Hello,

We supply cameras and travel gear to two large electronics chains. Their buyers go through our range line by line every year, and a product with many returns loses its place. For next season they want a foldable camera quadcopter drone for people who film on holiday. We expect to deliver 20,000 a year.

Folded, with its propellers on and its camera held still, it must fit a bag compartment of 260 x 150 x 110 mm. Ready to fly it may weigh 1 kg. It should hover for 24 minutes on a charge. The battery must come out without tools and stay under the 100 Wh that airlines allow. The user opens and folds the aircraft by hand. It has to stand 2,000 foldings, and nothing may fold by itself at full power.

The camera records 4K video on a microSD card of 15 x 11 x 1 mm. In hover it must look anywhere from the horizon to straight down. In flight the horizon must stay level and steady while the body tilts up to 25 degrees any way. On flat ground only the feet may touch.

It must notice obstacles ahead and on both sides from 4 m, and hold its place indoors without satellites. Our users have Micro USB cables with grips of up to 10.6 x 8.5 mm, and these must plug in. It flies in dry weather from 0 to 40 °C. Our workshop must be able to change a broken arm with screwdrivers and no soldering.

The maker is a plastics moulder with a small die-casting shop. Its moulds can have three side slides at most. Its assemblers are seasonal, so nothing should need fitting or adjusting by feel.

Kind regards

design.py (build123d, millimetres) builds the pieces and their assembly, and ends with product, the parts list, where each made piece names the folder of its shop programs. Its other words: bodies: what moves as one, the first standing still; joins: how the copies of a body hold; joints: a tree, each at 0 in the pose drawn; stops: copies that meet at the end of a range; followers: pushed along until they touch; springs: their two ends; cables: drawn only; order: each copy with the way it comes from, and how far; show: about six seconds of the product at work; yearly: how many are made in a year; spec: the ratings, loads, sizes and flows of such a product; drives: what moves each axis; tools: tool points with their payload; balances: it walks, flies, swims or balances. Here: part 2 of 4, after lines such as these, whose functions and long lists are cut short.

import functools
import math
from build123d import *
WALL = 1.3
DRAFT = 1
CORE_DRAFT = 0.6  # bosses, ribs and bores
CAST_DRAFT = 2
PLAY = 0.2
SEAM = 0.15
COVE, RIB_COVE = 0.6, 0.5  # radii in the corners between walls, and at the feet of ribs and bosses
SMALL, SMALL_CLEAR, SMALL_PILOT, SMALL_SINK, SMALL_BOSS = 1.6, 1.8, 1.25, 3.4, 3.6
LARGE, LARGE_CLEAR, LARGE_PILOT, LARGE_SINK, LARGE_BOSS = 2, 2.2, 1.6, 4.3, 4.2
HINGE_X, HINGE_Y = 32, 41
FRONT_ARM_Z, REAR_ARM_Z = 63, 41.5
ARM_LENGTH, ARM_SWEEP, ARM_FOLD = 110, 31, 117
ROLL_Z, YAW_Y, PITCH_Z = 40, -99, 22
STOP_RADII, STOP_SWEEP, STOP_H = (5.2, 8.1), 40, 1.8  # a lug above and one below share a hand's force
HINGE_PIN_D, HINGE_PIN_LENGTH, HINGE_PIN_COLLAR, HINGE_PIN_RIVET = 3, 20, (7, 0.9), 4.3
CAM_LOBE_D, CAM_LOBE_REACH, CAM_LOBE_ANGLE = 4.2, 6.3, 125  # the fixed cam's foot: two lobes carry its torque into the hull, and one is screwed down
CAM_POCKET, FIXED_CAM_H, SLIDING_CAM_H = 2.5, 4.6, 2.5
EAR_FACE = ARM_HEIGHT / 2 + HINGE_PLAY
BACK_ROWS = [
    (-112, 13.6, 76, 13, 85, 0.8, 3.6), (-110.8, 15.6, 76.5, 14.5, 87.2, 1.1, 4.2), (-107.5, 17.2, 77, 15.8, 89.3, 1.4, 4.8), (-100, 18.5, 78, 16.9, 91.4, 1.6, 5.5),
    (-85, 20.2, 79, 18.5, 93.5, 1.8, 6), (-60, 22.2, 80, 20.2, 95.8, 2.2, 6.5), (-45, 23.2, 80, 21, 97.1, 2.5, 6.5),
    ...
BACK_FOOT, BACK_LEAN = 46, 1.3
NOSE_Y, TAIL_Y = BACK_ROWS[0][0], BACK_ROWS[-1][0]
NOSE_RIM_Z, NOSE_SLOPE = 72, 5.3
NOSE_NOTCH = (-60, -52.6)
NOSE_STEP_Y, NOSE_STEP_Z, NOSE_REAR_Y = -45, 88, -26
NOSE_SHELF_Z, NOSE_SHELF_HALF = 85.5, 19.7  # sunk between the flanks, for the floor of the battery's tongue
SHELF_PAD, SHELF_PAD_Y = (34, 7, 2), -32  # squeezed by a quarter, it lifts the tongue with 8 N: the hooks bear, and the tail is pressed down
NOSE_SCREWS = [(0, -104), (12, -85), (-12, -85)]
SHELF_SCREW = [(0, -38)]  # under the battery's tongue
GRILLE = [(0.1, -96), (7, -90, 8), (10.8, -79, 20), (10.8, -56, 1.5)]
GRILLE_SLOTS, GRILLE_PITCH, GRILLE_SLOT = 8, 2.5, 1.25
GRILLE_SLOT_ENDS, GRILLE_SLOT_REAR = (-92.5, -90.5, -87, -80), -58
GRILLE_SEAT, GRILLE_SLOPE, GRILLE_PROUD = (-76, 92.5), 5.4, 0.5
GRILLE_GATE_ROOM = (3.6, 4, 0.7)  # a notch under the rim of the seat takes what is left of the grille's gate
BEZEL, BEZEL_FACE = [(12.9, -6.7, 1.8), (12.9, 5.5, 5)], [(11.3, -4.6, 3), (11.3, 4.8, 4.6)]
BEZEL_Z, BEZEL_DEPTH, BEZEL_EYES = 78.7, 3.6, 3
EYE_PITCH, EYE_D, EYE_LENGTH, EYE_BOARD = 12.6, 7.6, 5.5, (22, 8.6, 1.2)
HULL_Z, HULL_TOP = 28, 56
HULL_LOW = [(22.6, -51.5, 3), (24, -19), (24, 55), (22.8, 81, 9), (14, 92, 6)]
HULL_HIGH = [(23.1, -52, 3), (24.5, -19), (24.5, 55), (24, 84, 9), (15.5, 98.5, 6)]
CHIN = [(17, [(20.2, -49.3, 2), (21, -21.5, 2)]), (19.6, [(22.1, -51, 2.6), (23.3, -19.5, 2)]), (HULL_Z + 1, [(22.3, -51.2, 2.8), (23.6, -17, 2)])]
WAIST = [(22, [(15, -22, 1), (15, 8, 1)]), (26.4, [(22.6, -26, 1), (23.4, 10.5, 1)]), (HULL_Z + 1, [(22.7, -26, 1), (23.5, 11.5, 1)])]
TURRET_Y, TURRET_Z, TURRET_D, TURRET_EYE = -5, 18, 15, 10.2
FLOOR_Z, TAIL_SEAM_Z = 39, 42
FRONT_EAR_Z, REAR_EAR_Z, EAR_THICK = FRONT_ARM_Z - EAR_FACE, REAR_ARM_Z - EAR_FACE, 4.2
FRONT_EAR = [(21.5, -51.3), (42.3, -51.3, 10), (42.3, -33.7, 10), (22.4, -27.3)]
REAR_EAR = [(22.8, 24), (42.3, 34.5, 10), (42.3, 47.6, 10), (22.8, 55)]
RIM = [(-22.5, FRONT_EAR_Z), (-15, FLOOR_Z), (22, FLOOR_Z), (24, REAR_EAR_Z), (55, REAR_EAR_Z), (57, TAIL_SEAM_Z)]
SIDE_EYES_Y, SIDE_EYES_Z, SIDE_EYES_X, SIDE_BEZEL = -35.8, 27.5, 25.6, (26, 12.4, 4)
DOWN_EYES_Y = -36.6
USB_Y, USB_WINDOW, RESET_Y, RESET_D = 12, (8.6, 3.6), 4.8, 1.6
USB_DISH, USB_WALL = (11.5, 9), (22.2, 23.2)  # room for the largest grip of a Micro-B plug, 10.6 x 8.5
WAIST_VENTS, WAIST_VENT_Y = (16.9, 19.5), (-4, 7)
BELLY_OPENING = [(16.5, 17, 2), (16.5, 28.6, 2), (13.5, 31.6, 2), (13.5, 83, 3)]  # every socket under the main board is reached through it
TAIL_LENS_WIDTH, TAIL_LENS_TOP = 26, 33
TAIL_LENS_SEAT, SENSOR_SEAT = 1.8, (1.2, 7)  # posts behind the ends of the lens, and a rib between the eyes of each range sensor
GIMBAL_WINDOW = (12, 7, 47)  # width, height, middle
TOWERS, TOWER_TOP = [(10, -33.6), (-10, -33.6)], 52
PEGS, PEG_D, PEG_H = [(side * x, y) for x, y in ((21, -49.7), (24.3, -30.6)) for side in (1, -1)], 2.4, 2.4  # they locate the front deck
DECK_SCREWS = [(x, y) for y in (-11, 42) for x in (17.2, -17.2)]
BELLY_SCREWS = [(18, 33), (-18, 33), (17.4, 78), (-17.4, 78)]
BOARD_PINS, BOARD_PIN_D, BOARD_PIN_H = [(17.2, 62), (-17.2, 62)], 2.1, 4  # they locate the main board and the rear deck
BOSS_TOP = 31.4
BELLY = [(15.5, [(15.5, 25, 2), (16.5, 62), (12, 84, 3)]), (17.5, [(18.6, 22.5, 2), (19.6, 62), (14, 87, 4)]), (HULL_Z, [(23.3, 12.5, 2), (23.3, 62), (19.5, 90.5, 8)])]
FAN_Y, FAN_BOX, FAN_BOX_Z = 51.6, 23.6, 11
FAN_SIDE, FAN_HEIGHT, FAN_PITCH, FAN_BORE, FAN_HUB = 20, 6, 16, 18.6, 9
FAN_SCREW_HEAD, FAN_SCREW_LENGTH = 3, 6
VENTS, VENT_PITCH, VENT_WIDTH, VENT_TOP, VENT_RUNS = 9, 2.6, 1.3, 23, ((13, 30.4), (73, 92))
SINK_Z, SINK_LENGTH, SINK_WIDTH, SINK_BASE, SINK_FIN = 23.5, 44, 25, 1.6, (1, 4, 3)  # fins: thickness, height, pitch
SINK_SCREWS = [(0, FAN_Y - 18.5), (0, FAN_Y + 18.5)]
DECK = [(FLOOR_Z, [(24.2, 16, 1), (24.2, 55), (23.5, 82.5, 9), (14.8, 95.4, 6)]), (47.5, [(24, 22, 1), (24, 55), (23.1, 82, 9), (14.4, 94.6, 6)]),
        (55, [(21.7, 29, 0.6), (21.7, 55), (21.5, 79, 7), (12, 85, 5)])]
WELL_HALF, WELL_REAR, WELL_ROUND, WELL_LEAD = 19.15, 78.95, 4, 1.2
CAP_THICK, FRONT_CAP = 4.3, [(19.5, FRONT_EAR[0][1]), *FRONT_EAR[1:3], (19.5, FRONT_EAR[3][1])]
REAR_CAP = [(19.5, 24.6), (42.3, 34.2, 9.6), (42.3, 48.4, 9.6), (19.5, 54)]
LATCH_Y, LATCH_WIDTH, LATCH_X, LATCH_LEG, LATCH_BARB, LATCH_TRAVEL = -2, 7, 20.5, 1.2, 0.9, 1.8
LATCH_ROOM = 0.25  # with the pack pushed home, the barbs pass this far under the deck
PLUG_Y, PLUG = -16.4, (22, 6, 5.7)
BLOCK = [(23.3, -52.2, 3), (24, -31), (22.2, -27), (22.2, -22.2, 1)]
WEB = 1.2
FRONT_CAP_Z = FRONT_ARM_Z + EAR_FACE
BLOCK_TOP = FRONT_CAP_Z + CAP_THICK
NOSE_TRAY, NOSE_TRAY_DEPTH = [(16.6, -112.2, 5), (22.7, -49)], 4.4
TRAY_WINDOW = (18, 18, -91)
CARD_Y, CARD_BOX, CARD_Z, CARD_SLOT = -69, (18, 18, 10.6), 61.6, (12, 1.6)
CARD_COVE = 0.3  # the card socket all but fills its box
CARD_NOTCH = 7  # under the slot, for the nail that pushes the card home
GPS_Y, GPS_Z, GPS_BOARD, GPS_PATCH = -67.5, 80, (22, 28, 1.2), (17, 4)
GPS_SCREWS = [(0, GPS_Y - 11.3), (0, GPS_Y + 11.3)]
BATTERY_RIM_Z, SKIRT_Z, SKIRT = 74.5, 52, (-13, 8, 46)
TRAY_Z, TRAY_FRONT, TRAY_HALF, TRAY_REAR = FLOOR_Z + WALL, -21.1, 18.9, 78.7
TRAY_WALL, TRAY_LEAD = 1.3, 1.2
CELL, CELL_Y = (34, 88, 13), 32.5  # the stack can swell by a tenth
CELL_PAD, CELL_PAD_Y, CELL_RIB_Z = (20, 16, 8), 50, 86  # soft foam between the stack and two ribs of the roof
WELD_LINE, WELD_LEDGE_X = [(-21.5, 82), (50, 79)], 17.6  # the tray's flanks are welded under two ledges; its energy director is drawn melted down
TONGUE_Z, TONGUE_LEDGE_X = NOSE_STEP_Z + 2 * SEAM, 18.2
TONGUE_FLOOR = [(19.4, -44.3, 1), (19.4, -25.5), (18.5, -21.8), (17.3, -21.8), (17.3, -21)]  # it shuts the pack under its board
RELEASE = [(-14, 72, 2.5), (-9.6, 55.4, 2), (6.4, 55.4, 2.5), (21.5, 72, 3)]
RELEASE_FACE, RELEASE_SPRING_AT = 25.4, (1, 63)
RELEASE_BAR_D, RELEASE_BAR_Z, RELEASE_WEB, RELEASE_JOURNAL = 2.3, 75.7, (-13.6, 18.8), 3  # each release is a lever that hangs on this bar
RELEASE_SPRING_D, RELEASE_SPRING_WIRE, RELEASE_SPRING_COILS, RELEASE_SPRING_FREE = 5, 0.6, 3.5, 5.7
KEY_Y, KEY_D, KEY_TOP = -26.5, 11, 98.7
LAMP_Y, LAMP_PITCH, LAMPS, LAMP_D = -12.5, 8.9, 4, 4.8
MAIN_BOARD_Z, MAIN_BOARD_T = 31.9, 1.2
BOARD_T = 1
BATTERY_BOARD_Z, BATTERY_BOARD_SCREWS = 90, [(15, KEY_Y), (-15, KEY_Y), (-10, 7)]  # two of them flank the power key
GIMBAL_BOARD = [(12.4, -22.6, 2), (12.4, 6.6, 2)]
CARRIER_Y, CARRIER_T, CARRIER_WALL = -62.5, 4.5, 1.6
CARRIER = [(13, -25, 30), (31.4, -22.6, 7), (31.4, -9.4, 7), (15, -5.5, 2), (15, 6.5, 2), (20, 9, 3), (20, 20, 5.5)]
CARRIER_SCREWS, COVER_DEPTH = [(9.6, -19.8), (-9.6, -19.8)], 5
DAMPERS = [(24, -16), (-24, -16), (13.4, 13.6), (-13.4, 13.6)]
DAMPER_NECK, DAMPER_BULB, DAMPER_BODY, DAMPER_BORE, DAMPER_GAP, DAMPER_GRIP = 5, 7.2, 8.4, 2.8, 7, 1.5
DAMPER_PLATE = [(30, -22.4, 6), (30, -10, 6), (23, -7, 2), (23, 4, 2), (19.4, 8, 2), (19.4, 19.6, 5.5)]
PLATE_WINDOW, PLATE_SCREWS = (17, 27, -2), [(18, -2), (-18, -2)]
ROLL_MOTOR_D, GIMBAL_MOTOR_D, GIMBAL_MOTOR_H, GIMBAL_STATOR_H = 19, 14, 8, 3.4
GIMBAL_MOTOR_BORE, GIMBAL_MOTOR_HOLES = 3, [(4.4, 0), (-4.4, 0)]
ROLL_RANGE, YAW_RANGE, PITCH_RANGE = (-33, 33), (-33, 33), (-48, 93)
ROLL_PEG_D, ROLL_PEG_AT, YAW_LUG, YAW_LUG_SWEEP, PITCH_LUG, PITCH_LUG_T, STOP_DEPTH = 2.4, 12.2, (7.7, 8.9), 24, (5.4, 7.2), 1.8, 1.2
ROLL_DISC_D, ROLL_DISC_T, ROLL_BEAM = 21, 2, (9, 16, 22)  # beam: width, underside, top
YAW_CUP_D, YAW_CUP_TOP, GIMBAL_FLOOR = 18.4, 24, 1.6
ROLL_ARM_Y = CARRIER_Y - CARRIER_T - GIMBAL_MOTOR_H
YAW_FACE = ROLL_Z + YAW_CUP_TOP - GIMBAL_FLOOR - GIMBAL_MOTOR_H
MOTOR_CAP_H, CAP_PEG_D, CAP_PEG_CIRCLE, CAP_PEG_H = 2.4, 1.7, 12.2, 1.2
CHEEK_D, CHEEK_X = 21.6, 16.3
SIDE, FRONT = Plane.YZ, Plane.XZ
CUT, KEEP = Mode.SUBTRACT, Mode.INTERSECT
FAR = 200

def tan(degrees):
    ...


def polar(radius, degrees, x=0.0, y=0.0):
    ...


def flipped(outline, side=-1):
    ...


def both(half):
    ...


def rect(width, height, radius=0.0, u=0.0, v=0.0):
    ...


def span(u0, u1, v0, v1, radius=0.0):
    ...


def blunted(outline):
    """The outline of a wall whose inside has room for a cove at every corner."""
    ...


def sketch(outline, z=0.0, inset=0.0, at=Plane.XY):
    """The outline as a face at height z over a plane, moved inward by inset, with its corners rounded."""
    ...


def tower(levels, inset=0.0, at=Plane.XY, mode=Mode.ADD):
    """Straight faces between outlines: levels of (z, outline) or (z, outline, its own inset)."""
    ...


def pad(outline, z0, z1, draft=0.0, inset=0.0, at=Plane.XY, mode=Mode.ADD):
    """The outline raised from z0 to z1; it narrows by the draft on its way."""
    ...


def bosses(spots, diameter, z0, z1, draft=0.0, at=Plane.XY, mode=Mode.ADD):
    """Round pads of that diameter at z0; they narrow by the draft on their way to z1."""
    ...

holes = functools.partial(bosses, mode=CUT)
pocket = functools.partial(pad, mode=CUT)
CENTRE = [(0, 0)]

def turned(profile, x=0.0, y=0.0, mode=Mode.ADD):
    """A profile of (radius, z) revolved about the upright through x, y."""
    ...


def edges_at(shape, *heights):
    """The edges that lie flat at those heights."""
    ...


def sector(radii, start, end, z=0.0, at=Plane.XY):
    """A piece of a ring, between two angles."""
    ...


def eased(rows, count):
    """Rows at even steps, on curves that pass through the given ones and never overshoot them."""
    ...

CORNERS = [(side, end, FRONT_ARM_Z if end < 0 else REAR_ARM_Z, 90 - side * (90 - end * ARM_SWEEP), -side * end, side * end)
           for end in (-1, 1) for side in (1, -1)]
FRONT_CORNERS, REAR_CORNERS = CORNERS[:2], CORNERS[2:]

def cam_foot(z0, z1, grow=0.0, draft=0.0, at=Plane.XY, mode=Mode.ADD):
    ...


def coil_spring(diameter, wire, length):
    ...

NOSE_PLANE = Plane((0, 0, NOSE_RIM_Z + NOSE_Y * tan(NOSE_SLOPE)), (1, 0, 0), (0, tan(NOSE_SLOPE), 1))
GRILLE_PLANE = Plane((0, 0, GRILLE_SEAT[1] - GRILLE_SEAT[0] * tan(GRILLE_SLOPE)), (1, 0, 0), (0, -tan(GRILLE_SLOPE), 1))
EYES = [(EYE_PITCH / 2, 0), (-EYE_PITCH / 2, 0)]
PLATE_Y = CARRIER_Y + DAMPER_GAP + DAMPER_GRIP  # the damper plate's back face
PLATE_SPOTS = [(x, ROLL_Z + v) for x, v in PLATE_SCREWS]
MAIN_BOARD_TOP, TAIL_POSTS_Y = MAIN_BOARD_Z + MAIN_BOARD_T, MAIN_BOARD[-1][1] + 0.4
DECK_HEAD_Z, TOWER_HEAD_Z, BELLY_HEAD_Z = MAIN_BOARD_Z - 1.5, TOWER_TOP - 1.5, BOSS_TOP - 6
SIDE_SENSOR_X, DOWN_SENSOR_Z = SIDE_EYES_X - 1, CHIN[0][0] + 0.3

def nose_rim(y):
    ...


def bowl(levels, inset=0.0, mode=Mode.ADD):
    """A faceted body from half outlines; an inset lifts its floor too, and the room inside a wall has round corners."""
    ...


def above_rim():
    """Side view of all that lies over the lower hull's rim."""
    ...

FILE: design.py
def hull_body(inset=0.0):
    with BuildPart() as body:
        bowl([(HULL_Z, HULL_LOW), (HULL_TOP, HULL_HIGH)], inset)
        bowl(CHIN, inset)
        bowl(WAIST, inset)
        bosses([(0, TURRET_Y)], TURRET_D - 2 * inset, TURRET_Z + inset, WAIST[0][0] + 2, -12)
    return body.part


def hull_counterbores(grow=0.0, mode=CUT):
    bosses(TOWERS, LARGE_SINK + 2 * grow, TOWER_HEAD_Z + grow, CHIN[0][0] - 1, -CORE_DRAFT, mode=mode)
    bosses(DECK_SCREWS, LARGE_SINK + 2 * grow, DECK_HEAD_Z + grow, CHIN[0][0], -CORE_DRAFT, mode=mode)


def side_eye_holes(side, mode=CUT):
    bosses([(SIDE_EYES_Y + u, SIDE_EYES_Z) for u, _ in EYES], EYE_D + 0.1, side * 20.5, side * (SIDE_EYES_X + 1), -CORE_DRAFT, SIDE, mode)


def port_holes(mode=CUT):
    """Micro USB socket and reset key."""
    pad(rect(*USB_WINDOW, 1, USB_Y, MAIN_BOARD_TOP + 1.4), 22, 30, at=SIDE, mode=mode)
    pad(rect(*USB_DISH, 0, USB_Y, MAIN_BOARD_TOP + 1.4), USB_WALL[1], 30, at=SIDE, mode=mode)
    bosses([(RESET_Y, MAIN_BOARD_TOP + 0.9)], RESET_D, 22, 30, at=SIDE, mode=mode)


def front_holes(mode=CUT):
    bosses(PLATE_SPOTS, LARGE_PILOT, -PLATE_Y + 1, -PLATE_Y - 6, at=FRONT, mode=mode)
    pad(rect(*GIMBAL_WINDOW[:2], 2, 0, GIMBAL_WINDOW[2]), -PLATE_Y, -PLATE_Y - 5, at=FRONT, mode=mode)


def tail_window(inset=0.0, narrower=0.0, mode=Mode.ADD):
    pad(span(narrower - TAIL_LENS_WIDTH / 2, TAIL_LENS_WIDTH / 2 - narrower, HULL_Z - 2, TAIL_LENS_TOP), -86.5, -110, inset=inset, at=FRONT, mode=mode)


def tail_pane(play=0.0):
    with BuildPart() as pane:
        tower([(HULL_Z, both(HULL_LOW)), (HULL_TOP, both(HULL_HIGH))], -0.2)
        tower([(HULL_Z, both(HULL_LOW)), (HULL_TOP, both(HULL_HIGH))], WALL + 0.3, mode=CUT)
        tail_window(play, mode=KEEP)
    return pane.part


def tail_notch(mode=CUT):
    tail_window(0, TAIL_LENS_SEAT, mode)
    add(tail_pane(), mode=mode)


def hinge_seat(corner, way):
    side, end, z, heading, fold, _ = corner
    return Plane((side * HINGE_X, end * HINGE_Y, z + way * EAR_FACE), (*polar(1, heading + fold * ARM_FOLD / 2), 0), (0, 0, 1))


def cam_screw(corner):
    """In the lobe that lies toward the nose or the tail."""
    return hinge_seat(corner, -1).from_local_coords(polar(CAM_LOBE_REACH, -corner[4] * CAM_LOBE_ANGLE))


def hinge_seats(corners, way):
    """In the ears (-1) the fixed cam's pocket, in the caps (1) the pin's socket; in both the groove whose two ends stop the arm."""
    reach = (ARM_FOLD + STOP_SWEEP) / 2
    for corner in corners:
        seat = hinge_seat(corner, way)
        extrude(sector((STOP_RADII[0] - PLAY, STOP_RADII[1] + PLAY), -reach, reach, at=seat), STOP_H + 0.3, dir=(0, 0, way), mode=CUT)
        if way < 0:
            cam_foot(0, -CAM_POCKET, 0.03, at=seat, mode=CUT)
            cam_foot(0, -0.4, 0.35, 45, seat, CUT)
            holes([tuple(cam_screw(corner))[:2]], SMALL_CLEAR, seat.origin.Z, seat.origin.Z - EAR_THICK)
        else:
            holes(CENTRE, HINGE_PIN_D + 0.05, 0, HINGE_PIN_LENGTH - CAM_POCKET - 2 * EAR_FACE + 0.5, at=seat)
            holes(CENTRE, HINGE_PIN_D + 1, 0, 0.5, 45, seat)


def under_front_ear(x):
    return FRONT_EAR_Z - EAR_THICK + (abs(x) - 24.4) * tan(DRAFT)


def make_lower_hull():
    with BuildPart() as hull:
        add(hull_body())
        for side in (1, -1):
            for ear, top in ((FRONT_EAR, FRONT_EAR_Z), (REAR_EAR, REAR_EAR_Z)):
                tower([(top, flipped(ear, side)), (top - EAR_THICK + 1, flipped(ear, side), 0.1), (top - EAR_THICK, flipped(ear, side), 0.9)])
            under = FRONT_EAR_Z - EAR_THICK  # the front ear thins outward, for the slide, and stands on a gusset
            pocket(flipped([(24.4, under - 1), (44, under - 1), (44, under_front_ear(44)), (24.4, under)], side), 0, FAR, at=FRONT)
            tower([(side * x, span(-HINGE_Y - half, -HINGE_Y + half, z, under + 1)) for x, half, z in ((22.6, 1.6, FLOOR_Z - 3), (30.4, 1.2, under - 0.6))], at=SIDE)
            pad(rect(*SIDE_BEZEL, SIDE_EYES_Y, SIDE_EYES_Z), side * 21.6, side * SIDE_EYES_X, 7, at=SIDE)
        bosses(PLATE_SPOTS, LARGE_BOSS + 0.4, -PLATE_Y, -PLATE_Y - 3, -CAST_DRAFT, FRONT)
        add(hull_body(WALL), mode=CUT)
        pocket(above_rim(), -FAR, FAR, at=SIDE)
        # towers and bosses for the decks, the main board and the belly cover
        with BuildPart(mode=Mode.PRIVATE) as towers:
            bosses(TOWERS, LARGE_SINK + 2.2, TOWER_TOP, CHIN[0][0], -CORE_DRAFT)
            for x, y in TOWERS:  # ribs brace the towers against the front wall
                pad(span(x - 0.5, x + 0.5, -56, y), TOWER_TOP - 2, CHIN[0][0], -CORE_DRAFT)
            bosses(DECK_SCREWS, LARGE_SINK + 2.4, MAIN_BOARD_Z, WAIST[0][0], -CORE_DRAFT)
            bosses(BELLY_SCREWS, LARGE_BOSS, BOSS_TOP, HULL_Z + 0.5, -DRAFT)
            add(hull_body(WALL / 2), mode=KEEP)
        add(towers.part)
        fillet(hull.edges(Select.NEW), RIB_COVE)
        with BuildPart(mode=Mode.PRIVATE) as posts:
            for side in (1, -1):  # corner posts behind the gimbal's screws, and ledges under the battery's front end
                pad(flipped(span(16, 26, -56, PEGS[0][1] + 2.2), side), FRONT_EAR_Z, CHIN[0][0], -CORE_DRAFT)
                pad(flipped(span(21.8, 26, -21.5, -15.5), side), FLOOR_Z, CHIN[0][0], -CORE_DRAFT)
            for side in (1, -1):  # seats of the tail lens and the side sensors
                pad(flipped(span(TAIL_LENS_WIDTH / 2 - TAIL_LENS_SEAT - 0.3, TAIL_LENS_WIDTH / 2 + 1.2, TAIL_POSTS_Y, FAR), side), TAIL_LENS_TOP + 1.2, HULL_Z, -CORE_DRAFT)
                pad(flipped(rect(10, SENSOR_SEAT[0], 0, SIDE_SENSOR_X - EYE_LENGTH + 5, SIDE_EYES_Y), side), CHIN[0][0], SIDE_EYES_Z + 2, CORE_DRAFT, -0.05)
            pad(span(USB_WALL[0], 26, USB_Y - USB_DISH[0] / 2 - 1, USB_Y + USB_DISH[0] / 2 + 1), FLOOR_Z, WAIST[0][0], -CORE_DRAFT)
            add(hull_body(WALL / 2), mode=KEEP)
        add(posts.part)
        pad(rect(*SENSOR_SEAT[::-1], 0, 0, DOWN_EYES_Y), DOWN_SENSOR_Z + EYE_LENGTH, CHIN[0][0] + 0.5, -DRAFT)
        for x, y in BOARD_PINS:
            turned([(0, HULL_Z + 0.5), (SMALL_BOSS / 2 + 0.1, HULL_Z + 0.5), (SMALL_BOSS / 2, MAIN_BOARD_Z), (BOARD_PIN_D / 2, MAIN_BOARD_Z), (BOARD_PIN_D / 2 - 0.04, MAIN_BOARD_Z + BOARD_PIN_H - 0.8),
                    (BOARD_PIN_D / 2 - 0.5, MAIN_BOARD_Z + BOARD_PIN_H), (0, MAIN_BOARD_Z + BOARD_PIN_H)], x, y)
        hull_counterbores()
        holes(TOWERS + DECK_SCREWS, LARGE_CLEAR, CHIN[0][0], TOWER_TOP)
        holes(BELLY_SCREWS, LARGE_PILOT, HULL_Z, BOSS_TOP)
        holes(PEGS, PEG_D + 0.1, FRONT_EAR_Z, FRONT_EAR_Z - PEG_H - 0.4)
        holes(PEGS, PEG_D + 0.5, FRONT_EAR_Z, FRONT_EAR_Z - 0.3, 45)
        hinge_seats(CORNERS, -1)
        # openings
        for side in (1, -1):
            side_eye_holes(side)
            for x in WAIST_VENTS:
                pocket(span(side * x - 0.55, side * x + 0.55, *WAIST_VENT_Y, 0.5), WAIST[0][0], HULL_Z + 1)
        holes([(0, DOWN_EYES_Y + u) for u, _ in EYES], EYE_D + 0.1, CHIN[0][0], CHIN[0][0] + 2)
        holes([(0, TURRET_Y)], TURRET_EYE, TURRET_Z, TURRET_Z + 2)
        pocket(both(BELLY_OPENING), HULL_Z, HULL_Z + 2)
        port_holes()
        front_holes()
        tail_notch()
        # a cove where the waist meets the floor
        fillet(min(edges_at(hull, HULL_Z), key=lambda edge: edge.distance_to((0, WAIST[-1][1][-1][1], HULL_Z))), RIB_COVE)
    return hull.part


def make_tail_lens():
    return tail_pane(0.05)


FAN_SCREWS = [(FAN_PITCH / 2, FAN_Y + FAN_PITCH / 2), (-FAN_PITCH / 2, FAN_Y - FAN_PITCH / 2)]


def belly_body(inset=0.0):
    with BuildPart() as body:
        bowl(BELLY, inset)
        pad(rect(FAN_BOX, FAN_BOX, 2, 0, FAN_Y), FAN_BOX_Z + inset, BELLY[0][0] + 2, -CAST_DRAFT, inset)
        if inset == WALL:
            fillet(edges_at(body, FAN_BOX_Z + inset), FAN_BOX / 2 - WALL - FAN_SIDE / 2)
        elif not inset:
            fillet(body.faces().filter_by_position(Axis.Z, BELLY[0][0] - 0.01, BELLY[0][0] + 0.01).sort_by(SortBy.AREA)[-1].inner_wires()[0].edges(), COVE)
    return body.part


def belly_counterbores(grow=0.0, mode=CUT):
    bosses(BELLY_SCREWS, LARGE_SINK + 2 * grow, BELLY_HEAD_Z + grow, FAN_BOX_Z, -CORE_DRAFT, mode=mode)


def belly_vents(mode=CUT):
    """Slots that run from the floor up the front and the rear wall."""
    for y0, y1 in VENT_RUNS:
        slot = tower([(z, rect(VENT_WIDTH, y1 - y0, 0.5, 0, (y0 + y1) / 2), inset) for z, inset in ((BELLY[0][0], 0), (VENT_TOP, 0.1))], mode=Mode.PRIVATE)
        add([Pos((k - (VENTS - 1) / 2) * VENT_PITCH, 0) * slot for k in range(VENTS)], mode=mode)


def make_belly_cover():
    with BuildPart() as cover:
        add(belly_body())
        add(belly_body(WALL), mode=CUT)
        with BuildPart(mode=Mode.PRIVATE) as posts:
            bosses(BELLY_SCREWS, LARGE_SINK + 2.4, HULL_Z, BELLY[0][0], -CORE_DRAFT)
            add(belly_body(WALL / 2), mode=KEEP)
        add(posts.part)
        belly_counterbores()
        holes(BELLY_SCREWS, LARGE_CLEAR, BELLY[0][0], HULL_Z)
        belly_vents()
        # the fan's guard
        with BuildSketch(Plane.XY.offset(FAN_BOX_Z)):
            with Locations((0, FAN_Y)):
                for radius, sweep in ((5.6, 58), (8.2, 66)):
                    for k in range(4):
                        SlotArc(Edge.make_three_point_arc(*[polar(radius, 90 * k + a * sweep / 2) for a in (-1, 0, 1)]), 1.4)
        extrude(amount=HULL_Z - FAN_BOX_Z, mode=CUT)
        holes(FAN_SCREWS, SMALL_CLEAR, FAN_BOX_Z, FAN_BOX_Z + 2)
        holes(FAN_SCREWS, FAN_SCREW_HEAD, FAN_BOX_Z, FAN_BOX_Z + 1, 45)
        bosses(SINK_SCREWS, SMALL_BOSS + 0.4, SINK_Z, BELLY[0][0] + 0.2, -DRAFT)
        holes(SINK_SCREWS, SMALL_PILOT, SINK_Z - 5.5, SINK_Z)
    return cover.part


def sink_section():
    thick, high, pitch = SINK_FIN
    fins = [x + way * thick / 2 for x in (pitch * k + 0.4 for k in range(1, 4)) for way in (-1, 1)]
    comb = [(x, z) for a, b in zip(fins[::2], fins[1::2]) for x, z in ((a, 0), (a, -high), (b, -high), (b, 0))]
    edge = SINK_WIDTH / 2
    return both([*comb, (edge - thick, 0), (edge - thick, -high), (edge, -high), (edge, SINK_BASE)])

def make_heat_sink():
    with BuildPart() as sink:
        pad(sink_section(), -SINK_LENGTH / 2, SINK_LENGTH / 2, at=FRONT)
        holes([(x, y - FAN_Y) for x, y in SINK_SCREWS], SMALL_CLEAR, 0, SINK_BASE)
    return sink.part


def battery_well(grow=0.0, mode=CUT):
    outline, rim = both([(WELL_HALF, -FAR / 2), (WELL_HALF, WELL_REAR, WELL_ROUND)]), DECK[-1][0]
    flare = (rim - TRAY_Z) * tan(CORE_DRAFT)
    tower([(TRAY_Z - grow, outline), (rim - WELL_LEAD, outline, -flare), (rim + 0.2, outline, -flare - WELL_LEAD - 0.2)], -grow, mode=mode)


def hinge_caps(ear, z, mode=Mode.ADD):
    for side in (1, -1):
        plan = flipped(ear, side)
        tower([(z, plan), (z + 1.6, plan, 0.1), (z + 3.2, plan, 1.1), (z + CAP_THICK, plan, 3.4)], mode=mode)


def under_rear_deck():
    """Side view of what lies under the rear deck's flanks: the lower hull and the arm's window."""
    cap = REAR_ARM_Z + EAR_FACE
    return [(-FAR, 0), (-FAR, FLOOR_Z), (RIM[2][0], FLOOR_Z), (RIM[2][0] + 4, cap), (RIM[4][0] - 2, cap), (RIM[4][0] + 1, TAIL_SEAM_Z), (FAR, TAIL_SEAM_Z), (FAR, 0)]


def tail_room(inset, mode=CUT):
    with BuildPart() as room:
        tower([(z - inset * (k > 0) * 0.8, both(half)) for k, (z, half) in enumerate(DECK)], inset)
        pad(span(-FAR, FAR, WELL_REAR + 2 * WALL - inset + 0.5, FAR), 0, DECK[-1][0], CAST_DRAFT, 0.9 * tan(CAST_DRAFT) * -FLOOR_Z, mode=KEEP)
    add(room.part, mode=mode)


def make_rear_deck():
    cap = REAR_ARM_Z + EAR_FACE
    with BuildPart() as deck:
        tower([(z, both(half)) for z, half in DECK])
        hinge_caps(REAR_CAP, cap)
        pocket(under_rear_deck(), -FAR, FAR, at=SIDE)
        tail_room(WALL)
        with BuildPart(mode=Mode.PRIVATE) as well:
            pad(both([(WELL_HALF + WALL, RIM[2][0] - 2), (WELL_HALF + WALL, WELL_REAR + WALL, WELL_ROUND + WALL)]), FLOOR_Z, cap + 0.5, -CORE_DRAFT)
            pocket([(DECK[0][1][0][1] + 1, FLOOR_Z), (DECK[1][1][0][1] + 4.4, cap + 1), (0, cap + 1)], -FAR, FAR, at=SIDE)
        add(well.part)
        battery_well()
        # the well's floor closes the hull between the hinges
        pad(both([(22.3, BLOCK[-1][1] + 0.4), (22.3, RIM[1][0] + 0.2), (24.15, RIM[1][0] + 0.2), (24.15, RIM[2][0] - 1)]), FLOOR_Z, TRAY_Z)
        for side in (1, -1):  # kerbs guide the battery and carry the pull of its hooks
            pad(flipped(span(WELL_HALF, 24.15, RIM[1][0] + 0.2, RIM[2][0] - 1), side), TRAY_Z, TAIL_SEAM_Z, DRAFT)
        bosses(DECK_SCREWS + BOARD_PINS, LARGE_BOSS, MAIN_BOARD_TOP, FLOOR_Z + 0.5, -DRAFT)
        for way in (1, -1):  # two ribs tie the hinges together
            pad(rect(2 * DECK_SCREWS[-2][0], 1.2, 0, 0, DECK_SCREWS[-2][1] + way * 1.3), FLOOR_Z + 0.5, FLOOR_Z - 2.6, DRAFT)
        holes(DECK_SCREWS, LARGE_PILOT, MAIN_BOARD_TOP, FLOOR_Z)
        holes(BOARD_PINS, BOARD_PIN_D + 0.05, MAIN_BOARD_TOP, MAIN_BOARD_Z + BOARD_PIN_H + 0.2)
        pocket(rect(PLUG[0] + 1, PLUG[1] + 1, 1, 0, PLUG_Y), FLOOR_Z, TRAY_Z)
        for side in (1, -1):
            pocket(flipped(span(LATCH_X - LATCH_TRAVEL - 0.1, LATCH_X + LATCH_LEG + 0.1, LATCH_Y - LATCH_WIDTH / 2 - 0.3, LATCH_Y + LATCH_WIDTH / 2 + 0.3), side), FLOOR_Z, TAIL_SEAM_Z, -DRAFT)
        hinge_seats(REAR_CORNERS, 1)
    return deck.part


def under_nose_cover(gap=0.0):
    """Side view of all that lies under the nose cover's lower edge."""
    edge = [(-FAR, nose_rim(-FAR)), (NOSE_NOTCH[0], nose_rim(NOSE_NOTCH[0]), 6), (NOSE_NOTCH[1], BLOCK_TOP + SEAM, 3), (FAR, BLOCK_TOP + SEAM)]
    return [*[(y + gap * (abs(y) < FAR), z - gap * (y > NOSE_NOTCH[0]), *r) for y, z, *r in edge], (FAR, 0), (-FAR, 0)]


def block_room(inset=WALL, mode=CUT):
    with BuildPart() as room:
        pad(blunted(both(BLOCK)), FRONT_EAR_Z - 16, BLOCK_TOP - inset, CORE_DRAFT, inset - 0.05)
        fillet(edges_at(room, BLOCK_TOP - inset), COVE)
    add(room.part, mode=mode)


def rib_foot(middle, thick, tip, root):
    """Section of the coves along a drafted rib that hangs from a roof."""
    half = lambda z: thick / 2 + (z - tip) * tan(CORE_DRAFT)
    foot = [(half(root - 1) - 0.02, root - 1), (half(root), root, COVE), (half(root) + 1, root + 0.02), (half(root) + 1, root + 0.3)]
    return [(middle + u, *rest) for u, *rest in both(foot)]


def nose_tray_body(inset=0.0):
    plan = both(NOSE_TRAY)
    with BuildPart() as body:
        tower([(inset * 3, plan), (-0.9 + inset * 0.4, plan, 0.2), (inset - NOSE_TRAY_DEPTH, plan, NOSE_TRAY_DEPTH + 0.4 - inset * 0.5)], inset, NOSE_PLANE)
        pad(rect(*CARD_BOX[:2], 1.5, CARD_BOX[2], CARD_Y), CARD_Z + inset, nose_rim(CARD_Y - CARD_BOX[1] / 2) + 2 * inset, -DRAFT, inset)
        if inset == WALL:
            fillet(edges_at(body, CARD_Z + inset), CARD_COVE)
        if inset:
            pocket(span(-FAR, FAR, BLOCK[0][1] + WALL - inset - 0.1, FAR), BLOCK_TOP + 5, FRONT_EAR_Z, -DRAFT)
    return body.part


def card_slot(mode=CUT):
    wall = CARD_BOX[2] + CARD_BOX[0] / 2
    pad(rect(*CARD_SLOT, 0.5, CARD_Y, CARD_Z + WALL + 1.7), wall - 2, wall + 5, at=SIDE, mode=mode)
    pad(rect(CARD_NOTCH, 2 * WALL + 2, 0, CARD_Y, CARD_Z), wall - WALL - 0.1, wall + 5, at=SIDE, mode=mode)


def nose_head_z(y):
    return nose_rim(y) - 1.5


def nose_counterbores(grow=0.0, mode=CUT):
    for x, y in NOSE_SCREWS:
        bosses([(x, y)], SMALL_SINK + 2 * grow, nose_head_z(y) + grow, CARD_Z, -CORE_DRAFT, mode=mode)


def barrel_windows(mode=CUT):
    for side in (1, -1):
        pad(flipped(span(20.5, 30, -HINGE_Y - 6.5, -HINGE_Y + 10), side), FRONT_CAP_Z, FRONT_EAR_Z - 1, -DRAFT, mode=mode)


def make_front_deck():
    with BuildPart() as deck:
        add(nose_tray_body())
        for side in (1, -1):  # cheeks under the cover's rising edge
            pad(flipped(span(20.7, 22, NOSE_NOTCH[0] - 1, BLOCK[0][1] + 2), side), nose_rim(NOSE_NOTCH[1]) - 0.5, BLOCK_TOP, CORE_DRAFT)
        pad(under_nose_cover(SEAM), -FAR, FAR, at=SIDE, mode=KEEP)
        add(nose_tray_body(WALL), mode=CUT)
        tower([(z, both(BLOCK), abs(z - FRONT_CAP_Z) * tan(CORE_DRAFT)) for z in (FRONT_EAR_Z, FRONT_CAP_Z, BLOCK_TOP)], -0.15)
        pocket([(BLOCK[0][1] - 0.1, nose_rim(BLOCK[0][1])), (BLOCK[0][1] + 0.1, BLOCK_TOP + 1), (BLOCK[0][1] - 2, BLOCK_TOP + 1), (BLOCK[0][1] - 2, nose_rim(BLOCK[0][1]))], -20.6, 20.6, at=SIDE)
        hinge_caps(FRONT_CAP, FRONT_CAP_Z)
        block_room()
        barrel_windows()
        # the bulkhead in front of the battery, and the bosses that meet the hull's towers
        pad(span(-21.6, 21.6, BLOCK[-1][1] - 1.4, BLOCK[-1][1] + 0.1), FRONT_EAR_Z + 1, TRAY_Z, CORE_DRAFT)
        bosses(TOWERS, LARGE_BOSS, TOWER_TOP, BLOCK_TOP - 0.5, -CORE_DRAFT)
        # a web ties both hinges to the bosses, and four pegs stand in the hull
        pad(rect(2 * PEGS[2][0], WEB, 0, 0, PEGS[2][1]), FRONT_EAR_Z, BLOCK_TOP - 0.5, -CORE_DRAFT)
        pad(rib_foot(PEGS[2][1], WEB, FRONT_EAR_Z, BLOCK_TOP - WALL), -BLOCK[1][0] + WALL, BLOCK[1][0] - WALL, at=SIDE)
        for x, y in TOWERS:
            pad(span(x - 1.7, x + 1.7, y, PEGS[2][1]), FRONT_EAR_Z + 1, BLOCK_TOP - 0.5, -CORE_DRAFT)
        bosses(PEGS, PEG_D + 0.4, FRONT_EAR_Z, BLOCK_TOP - 1, -CORE_DRAFT)
        bosses(PEGS, PEG_D, FRONT_EAR_Z, FRONT_EAR_Z - PEG_H + 0.8)
        bosses(PEGS, PEG_D, FRONT_EAR_Z - PEG_H + 0.8, FRONT_EAR_Z - PEG_H, 30)
        holes(TOWERS, LARGE_PILOT + 0.05, TOWER_TOP, TOWER_TOP + 7, CORE_DRAFT)
        hinge_seats(FRONT_CORNERS, 1)
        # the nose: receiver's posts, cover's screws, openings for air, leads and the card
        for x, y in GPS_SCREWS:
            bosses([(x, y)], SMALL_BOSS, GPS_Z, nose_rim(y) - NOSE_TRAY_DEPTH + 0.6, -CORE_DRAFT)
        holes(GPS_SCREWS, SMALL_PILOT + 0.05, GPS_Z, GPS_Z - 6, CORE_DRAFT)
        bosses(SHELF_SCREW, SMALL_BOSS, NOSE_SHELF_Z - WALL, BLOCK_TOP - 0.5, -DRAFT)
        holes(SHELF_SCREW, SMALL_PILOT + 0.05, NOSE_SHELF_Z - WALL, NOSE_SHELF_Z - 7, CORE_DRAFT)
        for x, y in NOSE_SCREWS:
            bosses([(x, y)], SMALL_SINK + 2.2, nose_rim(y), nose_rim(y) - NOSE_TRAY_DEPTH + 0.8, -DRAFT)
        nose_counterbores()
        holes(NOSE_SCREWS, SMALL_CLEAR, CARD_Z, NOSE_RIM_Z)
        pocket(rect(*TRAY_WINDOW[:2], 2, 0, TRAY_WINDOW[2]), CARD_Z, NOSE_RIM_Z)
        pocket(rect(12, 7, 2, 0, BLOCK[0][1] + 8), BLOCK_TOP - 2, BLOCK_TOP)
        card_slot()
        # coves over and under the tray's floor, where it stands out from the block and carries the nose
        root = Vector(0, BLOCK[0][1], nose_rim(BLOCK[0][1]) - NOSE_TRAY_DEPTH + WALL)
        fillet(sorted((edge for edge in deck.edges() if edge.length > 2 * CARD_BOX[0]), key=lambda edge: edge.distance_to(root))[:2], COVE)
    return deck.part


# ---------------------------------------------------------------- the back: nose cover and battery


def back_section(y, half, belt, shoulder, top, crown, radius, inset):
    """Across the back: straight flanks up to the belt line, a hollow or full cheek, a shoulder and a crowned top."""
    flank = lambda z: Vector(half + (belt - z) * tan(BACK_LEAN), z)
    edge = top - crown
    poles = [flank(BACK_FOOT - inset), flank(belt - 14), flank(belt - 6), flank(belt - 1), Vector(shoulder + (half - shoulder) * 0.25, (belt + edge - radius) / 2 + 1),
             Vector(shoulder + 0.25, edge - radius), Vector(shoulder - 0.1, edge), Vector(shoulder - radius * 1.3, edge + crown * 0.6), Vector(shoulder * 0.28, top)]
    poles += [Vector(-p.X, p.Y) for p in poles[::-1]]
    ways = [(b - a).normalized() for a, b in zip(poles, poles[1:])]
    poles = [p + Vector(-a.Y - b.Y, a.X + b.X) * (inset / (1 + a.dot(b))) for p, a, b in zip(poles, ways[:1] + ways, ways + ways[-1:])]
    lean = tan(4) * max(0, (y - 75) / (TAIL_Y - 75)) - tan(DRAFT) * max(0, (-100 - y) / (-100 - NOSE_Y))  # both ends lean inward, for draft
    poles = [Vector(p.X, y - lean * (p.Y - BATTERY_RIM_Z), p.Y) for p in poles]
    curve = Edge.make_bspline(poles, [0] * 3 + list(range(len(poles) - 2)) + [len(poles) - 3] * 3, 3)
    return Wire([curve, Edge.make_line(poles[-1], poles[0])])


@functools.cache
def back(inset=0.0):
    """The smooth body that nose cover and battery are cut from; with an inset the room inside it."""
    shift = lambda y: -inset * (max(0, (y - 85) / (TAIL_Y - 85)) - max(0, (-100 - y) / (-100 - NOSE_Y)))
    return Solid.make_loft([back_section(y + shift(y), *row, inset) for y, *row in eased(BACK_ROWS, 52)])


def nose_side_view(step, shoulder):
    """The nose cover ends in a step that the battery's tongue lies on."""
    return [(-FAR, 0), (NOSE_REAR_Y + 1.5, 0), (NOSE_REAR_Y + 1.05, BLOCK_TOP - 5, 30), (NOSE_REAR_Y - 0.6, step, shoulder),
            (NOSE_STEP_Y + 0.3, step, 0.6), (NOSE_STEP_Y - 1, step + 30), (-FAR, step + 30)]


def grille_outline():
    return [(0, GRILLE[0][1], 4), *both(GRILLE[1:])]


def nose_body(inset=0.0):
    with BuildPart() as seat:
        pad(grille_outline(), GRILLE_SEAT[1] - 6, GRILLE_SEAT[1] + 10, -DRAFT, -inset)
        pad(rect(FAR, 2 * FAR), -inset, 20, at=GRILLE_PLANE, mode=KEEP)
    with BuildPart() as body:
        add(back(inset))
        pad(nose_side_view(*((NOSE_SHELF_Z, 2.5) if inset else (NOSE_STEP_Z, 1.5))), -FAR, FAR, inset=inset, at=SIDE, mode=KEEP)
        if inset == WALL:
            fillet([edge for edge in body.edges(Select.NEW) if edge.center().Z > BACK_FOOT + 1], COVE)
        elif not inset:
            pocket(span(-NOSE_SHELF_HALF, NOSE_SHELF_HALF, NOSE_STEP_Y + 0.4, 0, 1), NOSE_SHELF_Z, NOSE_STEP_Z + 1, -DRAFT)
            fillet([edge for edge in edges_at(body, NOSE_SHELF_Z) if edge.center().Y < NOSE_REAR_Y - 2], COVE)
        add(seat.part, mode=CUT)
        if inset == WALL:
            fillet(body.edges(Select.NEW), COVE)
    return body.part


def sensor_notch(mode=CUT):
    half = (EYE_PITCH + EYE_D) / 2 + PLAY
    pad(both([(half + 0.8, NOSE_RIM_Z - 3), (half, BEZEL_Z + EYE_D / 2 + PLAY, 3.6)]), -NOSE_Y + 2, -NOSE_Y - WALL - 1, at=FRONT, mode=mode)


GRILLE_REAR = (0, GRILLE[-1][1], GRILLE_SEAT[1] + (GRILLE[-1][1] - GRILLE_SEAT[0]) * tan(GRILLE_SLOPE))


def grille_gate_room(mode=CUT):
    pad(rect(*GRILLE_GATE_ROOM[:2], 0.5, *GRILLE_REAR[:2]), GRILLE_REAR[2] + GRILLE_GATE_ROOM[2], GRILLE_REAR[2] - 2 * WALL, -4, mode=mode)


def make_nose_cover():
    with BuildPart() as cover:
        add(nose_body())
        add(nose_body(WALL), mode=CUT)
        pocket(under_nose_cover(), -FAR, FAR, at=SIDE)
        sensor_notch()
        holes(SHELF_SCREW, SMALL_CLEAR, NOSE_SHELF_Z - 2, NOSE_SHELF_Z)
        pocket(grille_outline(), GRILLE_SEAT[1] - 8, GRILLE_SEAT[1] + 8, inset=1.4)
        grille_gate_room()
        with BuildPart(mode=Mode.PRIVATE) as posts:
            for x, y in NOSE_SCREWS:
                bosses([(x, y)], SMALL_BOSS, nose_rim(y), KEY_TOP, -CORE_DRAFT)
                holes([(x, y)], SMALL_PILOT, nose_rim(y), nose_rim(y) + 6)
            add(back(WALL / 2), mode=KEEP)
        add(posts.part)
    return cover.part


def make_grille():
    with BuildPart() as grille:
        pad(grille_outline(), GRILLE_SEAT[1] - 6, GRILLE_SEAT[1] + 10, inset=0.05)
        pad(rect(FAR, 2 * FAR), 0, 20, at=GRILLE_PLANE, mode=KEEP)
        add(Pos(0, 0, GRILLE_PROUD) * back(), mode=KEEP)
        with BuildSketch(Plane.XY.offset(GRILLE_SEAT[1] - 6)):
            for k in range(GRILLE_SLOTS):
                place = k - (GRILLE_SLOTS - 1) / 2
                start = GRILLE_SLOT_ENDS[int(abs(place))]
                with Locations((place * GRILLE_PITCH, (start + GRILLE_SLOT_REAR) / 2)):
                    SlotOverall(GRILLE_SLOT_REAR - start, GRILLE_SLOT, 90)
        extrude(amount=16, mode=CUT)
    return grille.part


def make_sensor_bezel():
    with BuildPart() as bezel:
        tower([(0, both(BEZEL)), (1, both(BEZEL), 0.3), (BEZEL_DEPTH - 0.5, both(BEZEL_FACE), -0.3), (BEZEL_DEPTH, both(BEZEL_FACE), 0.2)])
        tower([(0, both(BEZEL_FACE), 0.2), (BEZEL_DEPTH - WALL, both(BEZEL_FACE), 1)], mode=CUT)
        pad(rect(*SENSOR_SEAT), BEZEL_DEPTH - WALL, BEZEL_EYES - EYE_LENGTH, DRAFT)
        holes(EYES, EYE_D + 0.1, 0, BEZEL_DEPTH, -CORE_DRAFT)
    return bezel.part


LAMP_SPOTS = [(0, LAMP_Y + k * LAMP_PITCH) for k in range(LAMPS)]
BATTERY_BOARD_TOP = BATTERY_BOARD_Z + BOARD_T
GUIDE_Z = BATTERY_BOARD_TOP + 1.6


def under_battery_top():
    """Side view of all that lies under and ahead of the battery top's edge."""
    return [(-FAR, 0), (-FAR, TONGUE_Z + 30), (NOSE_STEP_Y - 1 + 2 * SEAM, TONGUE_Z + 30), (NOSE_STEP_Y + 0.3 + 2 * SEAM, TONGUE_Z), (NOSE_REAR_Y - 0.3, TONGUE_Z, 1.8),
            (NOSE_REAR_Y + 0.9, BLOCK_TOP, 6), (SKIRT[0], SKIRT_Z, 2), (SKIRT[1], SKIRT_Z, 4), (SKIRT[2], BATTERY_RIM_Z, 12), (FAR, BATTERY_RIM_Z), (FAR, 0)]


def weld_side_view(z):
    """All that lies between the weld on the tray's flanks and that height."""
    return [(-FAR, z), (-FAR, WELD_LINE[0][1]), *WELD_LINE, (WELD_LINE[1][0] + 0.1, BATTERY_RIM_Z), (FAR, BATTERY_RIM_Z), (FAR, z)]


RELEASE_JOURNALS = [(end + way * 0.3, end + way * (0.3 + RELEASE_JOURNAL)) for end, way in zip(RELEASE_WEB, (-1, 1))]


def release_window(side, mode=CUT):
    pad(RELEASE, side * 21.5, side * 30, at=SIDE, mode=mode)


def make_battery_top():
    bar = RELEASE_BAR_D / 2 + 0.05
    with BuildPart() as top:
        add(back())
        add(back(WALL), mode=CUT)
        # the tray is welded to ledges along the flanks and round the tongue
        with BuildPart(mode=Mode.PRIVATE) as ribs:
            for side in (1, -1):
                pad(flipped(span(WELD_LEDGE_X, 26, WELD_LINE[0][0], WELD_LINE[1][0] + 1.3), side), BATTERY_RIM_Z, KEY_TOP, -CORE_DRAFT)
            pocket(weld_side_view(0), -FAR, FAR, at=SIDE)
            for way in (1, -1):
                pad(rect(CELL_PAD[0] + 2, 1, 0, 0, CELL_PAD_Y + way * CELL_PAD[1] / 4), CELL_RIB_Z, KEY_TOP, -CORE_DRAFT)
            add(back(WALL / 2), mode=KEEP)
        add(ribs.part)
        fillet(top.edges(Select.NEW), COVE)
        with BuildPart(mode=Mode.PRIVATE) as inside:
            pad(both([(26, NOSE_STEP_Y - 1), (26, TRAY_FRONT), (TONGUE_LEDGE_X, TRAY_FRONT), (TONGUE_LEDGE_X, NOSE_STEP_Y + 1.8)]), TONGUE_Z, KEY_TOP, -CORE_DRAFT)
            # bearings for the bars of the releases; the tray shuts them
            for side in (1, -1):
                for y0, y1 in RELEASE_JOURNALS:
                    pad(flipped([(LATCH_X + bar + 0.03, BATTERY_RIM_Z), (26, BATTERY_RIM_Z), (26, WELD_LINE[0][1] + 1), (LATCH_X - bar + 0.1, WELD_LINE[0][1] + 1),
                                 (LATCH_X - bar + 0.2, RELEASE_BAR_Z + bar), (LATCH_X + bar, RELEASE_BAR_Z + bar, bar - 0.1)], side), -y0, -y1, at=FRONT)
            bosses(BATTERY_BOARD_SCREWS, SMALL_BOSS, BATTERY_BOARD_TOP, KEY_TOP, -DRAFT)
            holes(BATTERY_BOARD_SCREWS, SMALL_PILOT, BATTERY_BOARD_TOP, KEY_TOP)
            add(back(WALL / 2), mode=KEEP)
        add(inside.part)
        fillet([edge for edge in top.edges(Select.NEW) if abs(edge.center().X) < 1 and edge.center().Y > NOSE_STEP_Y], COVE)
        pocket(under_battery_top(), -FAR, FAR, at=SIDE)
        holes([(0, KEY_Y)], KEY_D + 0.3, BATTERY_BOARD_TOP, KEY_TOP + 1)
        holes(LAMP_SPOTS, LAMP_D + 0.1, BATTERY_BOARD_TOP, KEY_TOP + 1)
        for side in (1, -1):
            release_window(side)
    return top.part


def tray_flank(z):
    return TRAY_HALF + (z - TRAY_Z - TRAY_LEAD) * tan(CORE_DRAFT)


def tray_body(inset=0.0, mode=Mode.ADD):
    plan, lead = both([(TRAY_HALF, TRAY_FRONT, 2), (TRAY_HALF, TRAY_REAR, WELL_ROUND - 0.5)]), TRAY_LEAD - 0.7 * inset
    tower([(TRAY_Z + inset, plan, lead), (TRAY_Z + inset + lead, plan), (TONGUE_Z, plan, TRAY_HALF - tray_flank(TONGUE_Z))], inset, mode=mode)


def make_battery_tray():
    rim, spring_y, lane, ramp = tray_flank(BATTERY_RIM_Z), RELEASE_SPRING_AT[0], RELEASE_SPRING_D / 2 + 0.3, WELD_LINE[0][1] - 2.9
    with BuildPart() as tray:
        pad(span(-FAR, FAR, WELD_LINE[1][0], FAR), BATTERY_RIM_Z - TRAY_WALL, BATTERY_RIM_Z)  # closes the tail from below
        add(back(0.3), mode=KEEP)
        tray_body()
        tray_body(TRAY_WALL, CUT)
        pocket(span(-FAR, FAR, WELD_LINE[1][0] + 1, FAR), BATTERY_RIM_Z, FAR)
        for side in (1, -1):
            # a ramp on a thickened strip of the wall squeezes the release's spring as the tray goes in
            tower([(z, flipped(span(CELL[0] / 2 + 0.05 + more, outer, spring_y - lane - 1.5 + more, spring_y + lane + 1.5 - more), side)) for z, outer, more in ((TRAY_Z + 1, TRAY_HALF - 1, 0), (TONGUE_Z, rim - 0.5, 0.43))])
            pocket(flipped([(rim, ramp), (FAR, ramp), (FAR, ramp + 4), (rim - 1.8, ramp + 4)], side), -spring_y - lane, -spring_y + lane, at=FRONT)
            pocket(flipped([(rim, BATTERY_RIM_Z), (FAR, BATTERY_RIM_Z), (FAR, TONGUE_Z), (rim - 0.14, TONGUE_Z)], side), -FAR, FAR, at=FRONT)
            pocket(weld_side_view(FAR), side * (WELD_LEDGE_X - 0.2), side * FAR, at=SIDE)
            for y0, y1 in RELEASE_JOURNALS:  # ears carry the release's bar
                pad(flipped(span(rim - 0.5, LATCH_X + 1.2, y0, y1), side), BATTERY_RIM_Z, BATTERY_RIM_Z - 1.6, DRAFT)
        pad(both(TONGUE_FLOOR), TONGUE_Z - TRAY_WALL, TONGUE_Z)
        pocket(rect(PLUG[0] + 0.1, PLUG[1] + 0.1, 0, 0, PLUG_Y), TRAY_Z, TRAY_Z + 2)
        pad(rect(PLUG[0] + 3, 1.4, 0, 0, PLUG_Y + PLUG[1] / 2 + 0.9), TRAY_Z + TRAY_WALL, TRAY_Z + 9.5, CORE_DRAFT)  # parts the socket from the cells
    return tray.part


def foam_pad(width, length, thickness):
    with BuildPart() as foam:
        pad(rect(width, length, 1.5), 0, thickness)
    return foam.part


def make_cell_pad():
    return foam_pad(*CELL_PAD)


def make_shelf_pad():
    return foam_pad(*SHELF_PAD)


def skirt_inside(z):
    return BACK_ROWS[9][1] - WALL + (BACK_ROWS[9][2] - z) * tan(BACK_LEAN)


RELEASE_SPRING_X = tray_flank(RELEASE_SPRING_AT[1])
RELEASE_SPRING_FITTED = RELEASE_FACE - WALL - RELEASE_SPRING_X


def make_left_release():
    catch, leg = FLOOR_Z - LATCH_ROOM, LATCH_X + LATCH_LEG
    with BuildPart() as button:
        # the flange stays behind the skirt and stops the button
        pad(RELEASE, LATCH_X, RELEASE_FACE, inset=-1.1, at=SIDE)
        pad([(0, SKIRT_Z), (skirt_inside(SKIRT_Z), SKIRT_Z), (skirt_inside(66), 66), (0, 66)], -FAR, FAR, at=FRONT, mode=KEEP)
        tower([(LATCH_X, RELEASE), (RELEASE_FACE - 0.6, RELEASE, 0.1), (RELEASE_FACE, RELEASE, 0.7)], PLAY, SIDE)
        pocket(RELEASE, LATCH_X, RELEASE_FACE - WALL, DRAFT, PLAY + 1.2, SIDE)
        extrude(sketch(RELEASE, RELEASE_FACE, 3.4, SIDE) - sketch(RELEASE, RELEASE_FACE, 4.6, SIDE), 0.3, dir=(-1, 0, 0), mode=CUT)  # grip
        bosses([RELEASE_SPRING_AT], RELEASE_SPRING_D - 2 * RELEASE_SPRING_WIRE, RELEASE_FACE - 1, RELEASE_FACE - WALL - 2.5, DRAFT, SIDE)  # it grips the spring
        pad(span(*RELEASE_WEB, RELEASE[0][1] - 1.3, RELEASE_BAR_Z), LATCH_X, LATCH_X + 1.1, at=SIDE)
        bosses([(LATCH_X, RELEASE_BAR_Z)], RELEASE_BAR_D, -RELEASE_JOURNALS[0][1], -RELEASE_JOURNALS[1][1], at=FRONT)
        # the hook, with a lead-in that the deck pushes aside
        pad([(LATCH_X, SKIRT_Z + 3), (LATCH_X, catch - 2.6), (leg - 0.3, catch - 2.6), (leg + LATCH_BARB, catch - 0.5), (leg + LATCH_BARB, catch), (leg, catch), (leg, SKIRT_Z + 3)],
            -LATCH_Y - LATCH_WIDTH / 2, -LATCH_Y + LATCH_WIDTH / 2, at=FRONT)
    return button.part


def make_right_release():
    with BuildPart() as button:
        add(mirror(make_left_release(), SIDE, mode=Mode.PRIVATE))
    return button.part


def make_release_spring():
    return coil_spring(RELEASE_SPRING_D, RELEASE_SPRING_WIRE, RELEASE_SPRING_FITTED)


def make_power_key():
    r, high = KEY_D / 2, KEY_TOP - BATTERY_BOARD_TOP
    with BuildPart() as key:  # a soft dome that stands on the board; its plunger stands just over the tact switch
        turned([(0, 2.35), (1.3, 2.35), (1.5, high - 1.6), (r - 1.2, high - 1.6), (r - 1, 3.4), (r + 0.5, 2), (r + 0.6, 0), (r + 1.7, 0),
                (r + 1.6, 5.3), (r, 5.3), (r - 0.05, high, 0.6), (0, high)])
    return key.part


def make_light_guide():
    bar = GUIDE_Z
    ends = [(0, LAMP_SPOTS[0][1] - 4), (0, LAMP_SPOTS[-1][1] + 4)]
    with BuildPart() as guide:
        bosses(LAMP_SPOTS, LAMP_D, bar + 1, KEY_TOP + 1, CORE_DRAFT)
        add(Pos(0, 0, 0.1) * back(), mode=KEEP)
        pad(span(-3.2, 3.2, ends[0][1] - 1.4, ends[1][1] + 1.4, 2), bar, bar + 1.2)
        bosses(ends, 2, bar, BATTERY_BOARD_TOP)
        holes(LAMP_SPOTS, LAMP_D - 2.2, bar, bar + 2.2, 3)
    return guide.part


# ---------------------------------------------------------------- gimbal and camera

CARRIER_FLOOR = CARRIER_T - CARRIER_WALL
YAW_AT = YAW_Y - ROLL_ARM_Y  # the yaw axis on the roll arm
YAW_HOLES = [(u, YAW_AT + v) for u, v in GIMBAL_MOTOR_HOLES]
FORK_SEAT = YAW_FACE - PITCH_Z
PITCH_SEAT = CHEEK_X + GIMBAL_MOTOR_H
CAP_PEGS = [polar(CAP_PEG_CIRCLE / 2, 45 + 90 * k) for k in range(4)]


def make_damper_plate():
    with BuildPart() as plate:
        pad(both(DAMPER_PLATE), 0, DAMPER_GRIP)
        holes(DAMPERS, DAMPER_NECK, 0, DAMPER_GRIP)
        holes(PLATE_SCREWS, LARGE_CLEAR, 0, DAMPER_GRIP)
        pocket(rect(*PLATE_WINDOW[:2], 3, 0, PLATE_WINDOW[2]), 0, DAMPER_GRIP)
    return plate.part


def make_damper():
    bore, neck, bulb, belly, end = DAMPER_BORE / 2, DAMPER_NECK / 2, DAMPER_BULB / 2, DAMPER_BODY / 2, DAMPER_GAP / 2
    half = [(belly, 1.6, 1.5), (bulb, end), (neck, end), (neck, end + DAMPER_GRIP), (bulb, end + DAMPER_GRIP), (bulb, end + DAMPER_GRIP + 0.6),
            (neck - 0.2, end + DAMPER_GRIP + 1.6), (bore, end + DAMPER_GRIP + 1.6)]
    with BuildPart() as damper:
        turned([*half, *[(r, -z, *more) for r, z, *more in half[::-1]]])
    return damper.part


def carrier_pocket(grow=0.0, mode=CUT):
    pad(both(GIMBAL_BOARD), -grow, CARRIER_FLOOR + grow, 4, -0.4 - grow, mode=mode)

def carrier_casting():
    reach = ROLL_RANGE[1] + math.degrees(math.asin((ROLL_PEG_D / 2 + STOP_DEPTH * tan(CAST_DRAFT)) / ROLL_PEG_AT))
    with BuildPart() as carrier:
        pad(both(CARRIER), 0, CARRIER_T, CAST_DRAFT + 1)
        carrier_pocket()
        bosses(CARRIER_SCREWS, 6.4, BOARD_T, CARRIER_FLOOR + 0.5, -4)
        holes(DAMPERS, DAMPER_BULB + 1.4, DAMPER_GRIP, CARRIER_T, -6)
        holes(DAMPERS, DAMPER_NECK, 0, DAMPER_GRIP, -4)
        extrude(sector((ROLL_PEG_AT - 1.5, ROLL_PEG_AT + 1.5), 90 - reach, 90 + reach, CARRIER_T), STOP_DEPTH + 0.4, dir=(0, 0, -1), mode=CUT)  # its ends stop the roll arm's peg
        holes(CARRIER_SCREWS, SMALL_SINK + 0.2, CARRIER_T - 1.2, CARRIER_T, -6)
    return carrier.part


def make_carrier():
    with BuildPart() as carrier:
        add(carrier_casting())
        holes(CARRIER_SCREWS + GIMBAL_MOTOR_HOLES, SMALL_CLEAR, 0, CARRIER_T)
        holes(CENTRE, GIMBAL_MOTOR_BORE, 0, CARRIER_T)
    return carrier.part


def cover_room(inset=WALL - 0.1, mode=CUT):
    pad(both(GIMBAL_BOARD), 1 - inset / WALL, inset - COVER_DEPTH, DRAFT, inset - 1.7, mode=mode)


def make_carrier_cover():
    with BuildPart() as cover:
        pad(both(GIMBAL_BOARD), 0, -COVER_DEPTH, DRAFT, -1.7)
        cover_room()
        fillet(edges_at(cover, WALL - 0.1 - COVER_DEPTH), COVE)
        bosses(CARRIER_SCREWS, SMALL_BOSS, 0, 0.5 - COVER_DEPTH, -DRAFT)
        holes(CARRIER_SCREWS, SMALL_PILOT, 0, -COVER_DEPTH)
        pocket(span(-4.5, 4.5, 1, 12, 1.5), 0, -COVER_DEPTH, -DRAFT)  # the plug goes in from above
    return cover.part


def roll_plate_front(z):
    """The disc's front face leans, for draft."""
    return -ROLL_DISC_T - z * tan(DRAFT)


ROLL_NECK = [(ROLL_BEAM[0] / 2 + 2, 0), (ROLL_BEAM[0] / 2, ROLL_BEAM[1])]


def roll_arm_rooms(grow=0.0, mode=CUT):
    under = ROLL_BEAM[1]
    bosses([(0, YAW_AT)], GIMBAL_MOTOR_D + 1.2 + 2 * grow, under, YAW_CUP_TOP - GIMBAL_FLOOR + grow, 4, mode=mode)
    pad(span(-2.4, 2.4, YAW_AT + 5, -3.6, 1), under, under + 2 + grow, 8, -grow, mode=mode)  # the lead's channel


def yaw_notch(mode=CUT):
    """Its ends stop the yoke's lug."""
    reach = YAW_RANGE[1] + YAW_LUG_SWEEP / 2
    extrude(sector((GIMBAL_MOTOR_D / 2, YAW_CUP_D / 2 + 0.3), 90 - reach, 90 + reach, at=Plane((0, YAW_AT, ROLL_BEAM[1]))), STOP_DEPTH + 0.2, dir=(0, 0, 1), mode=mode)
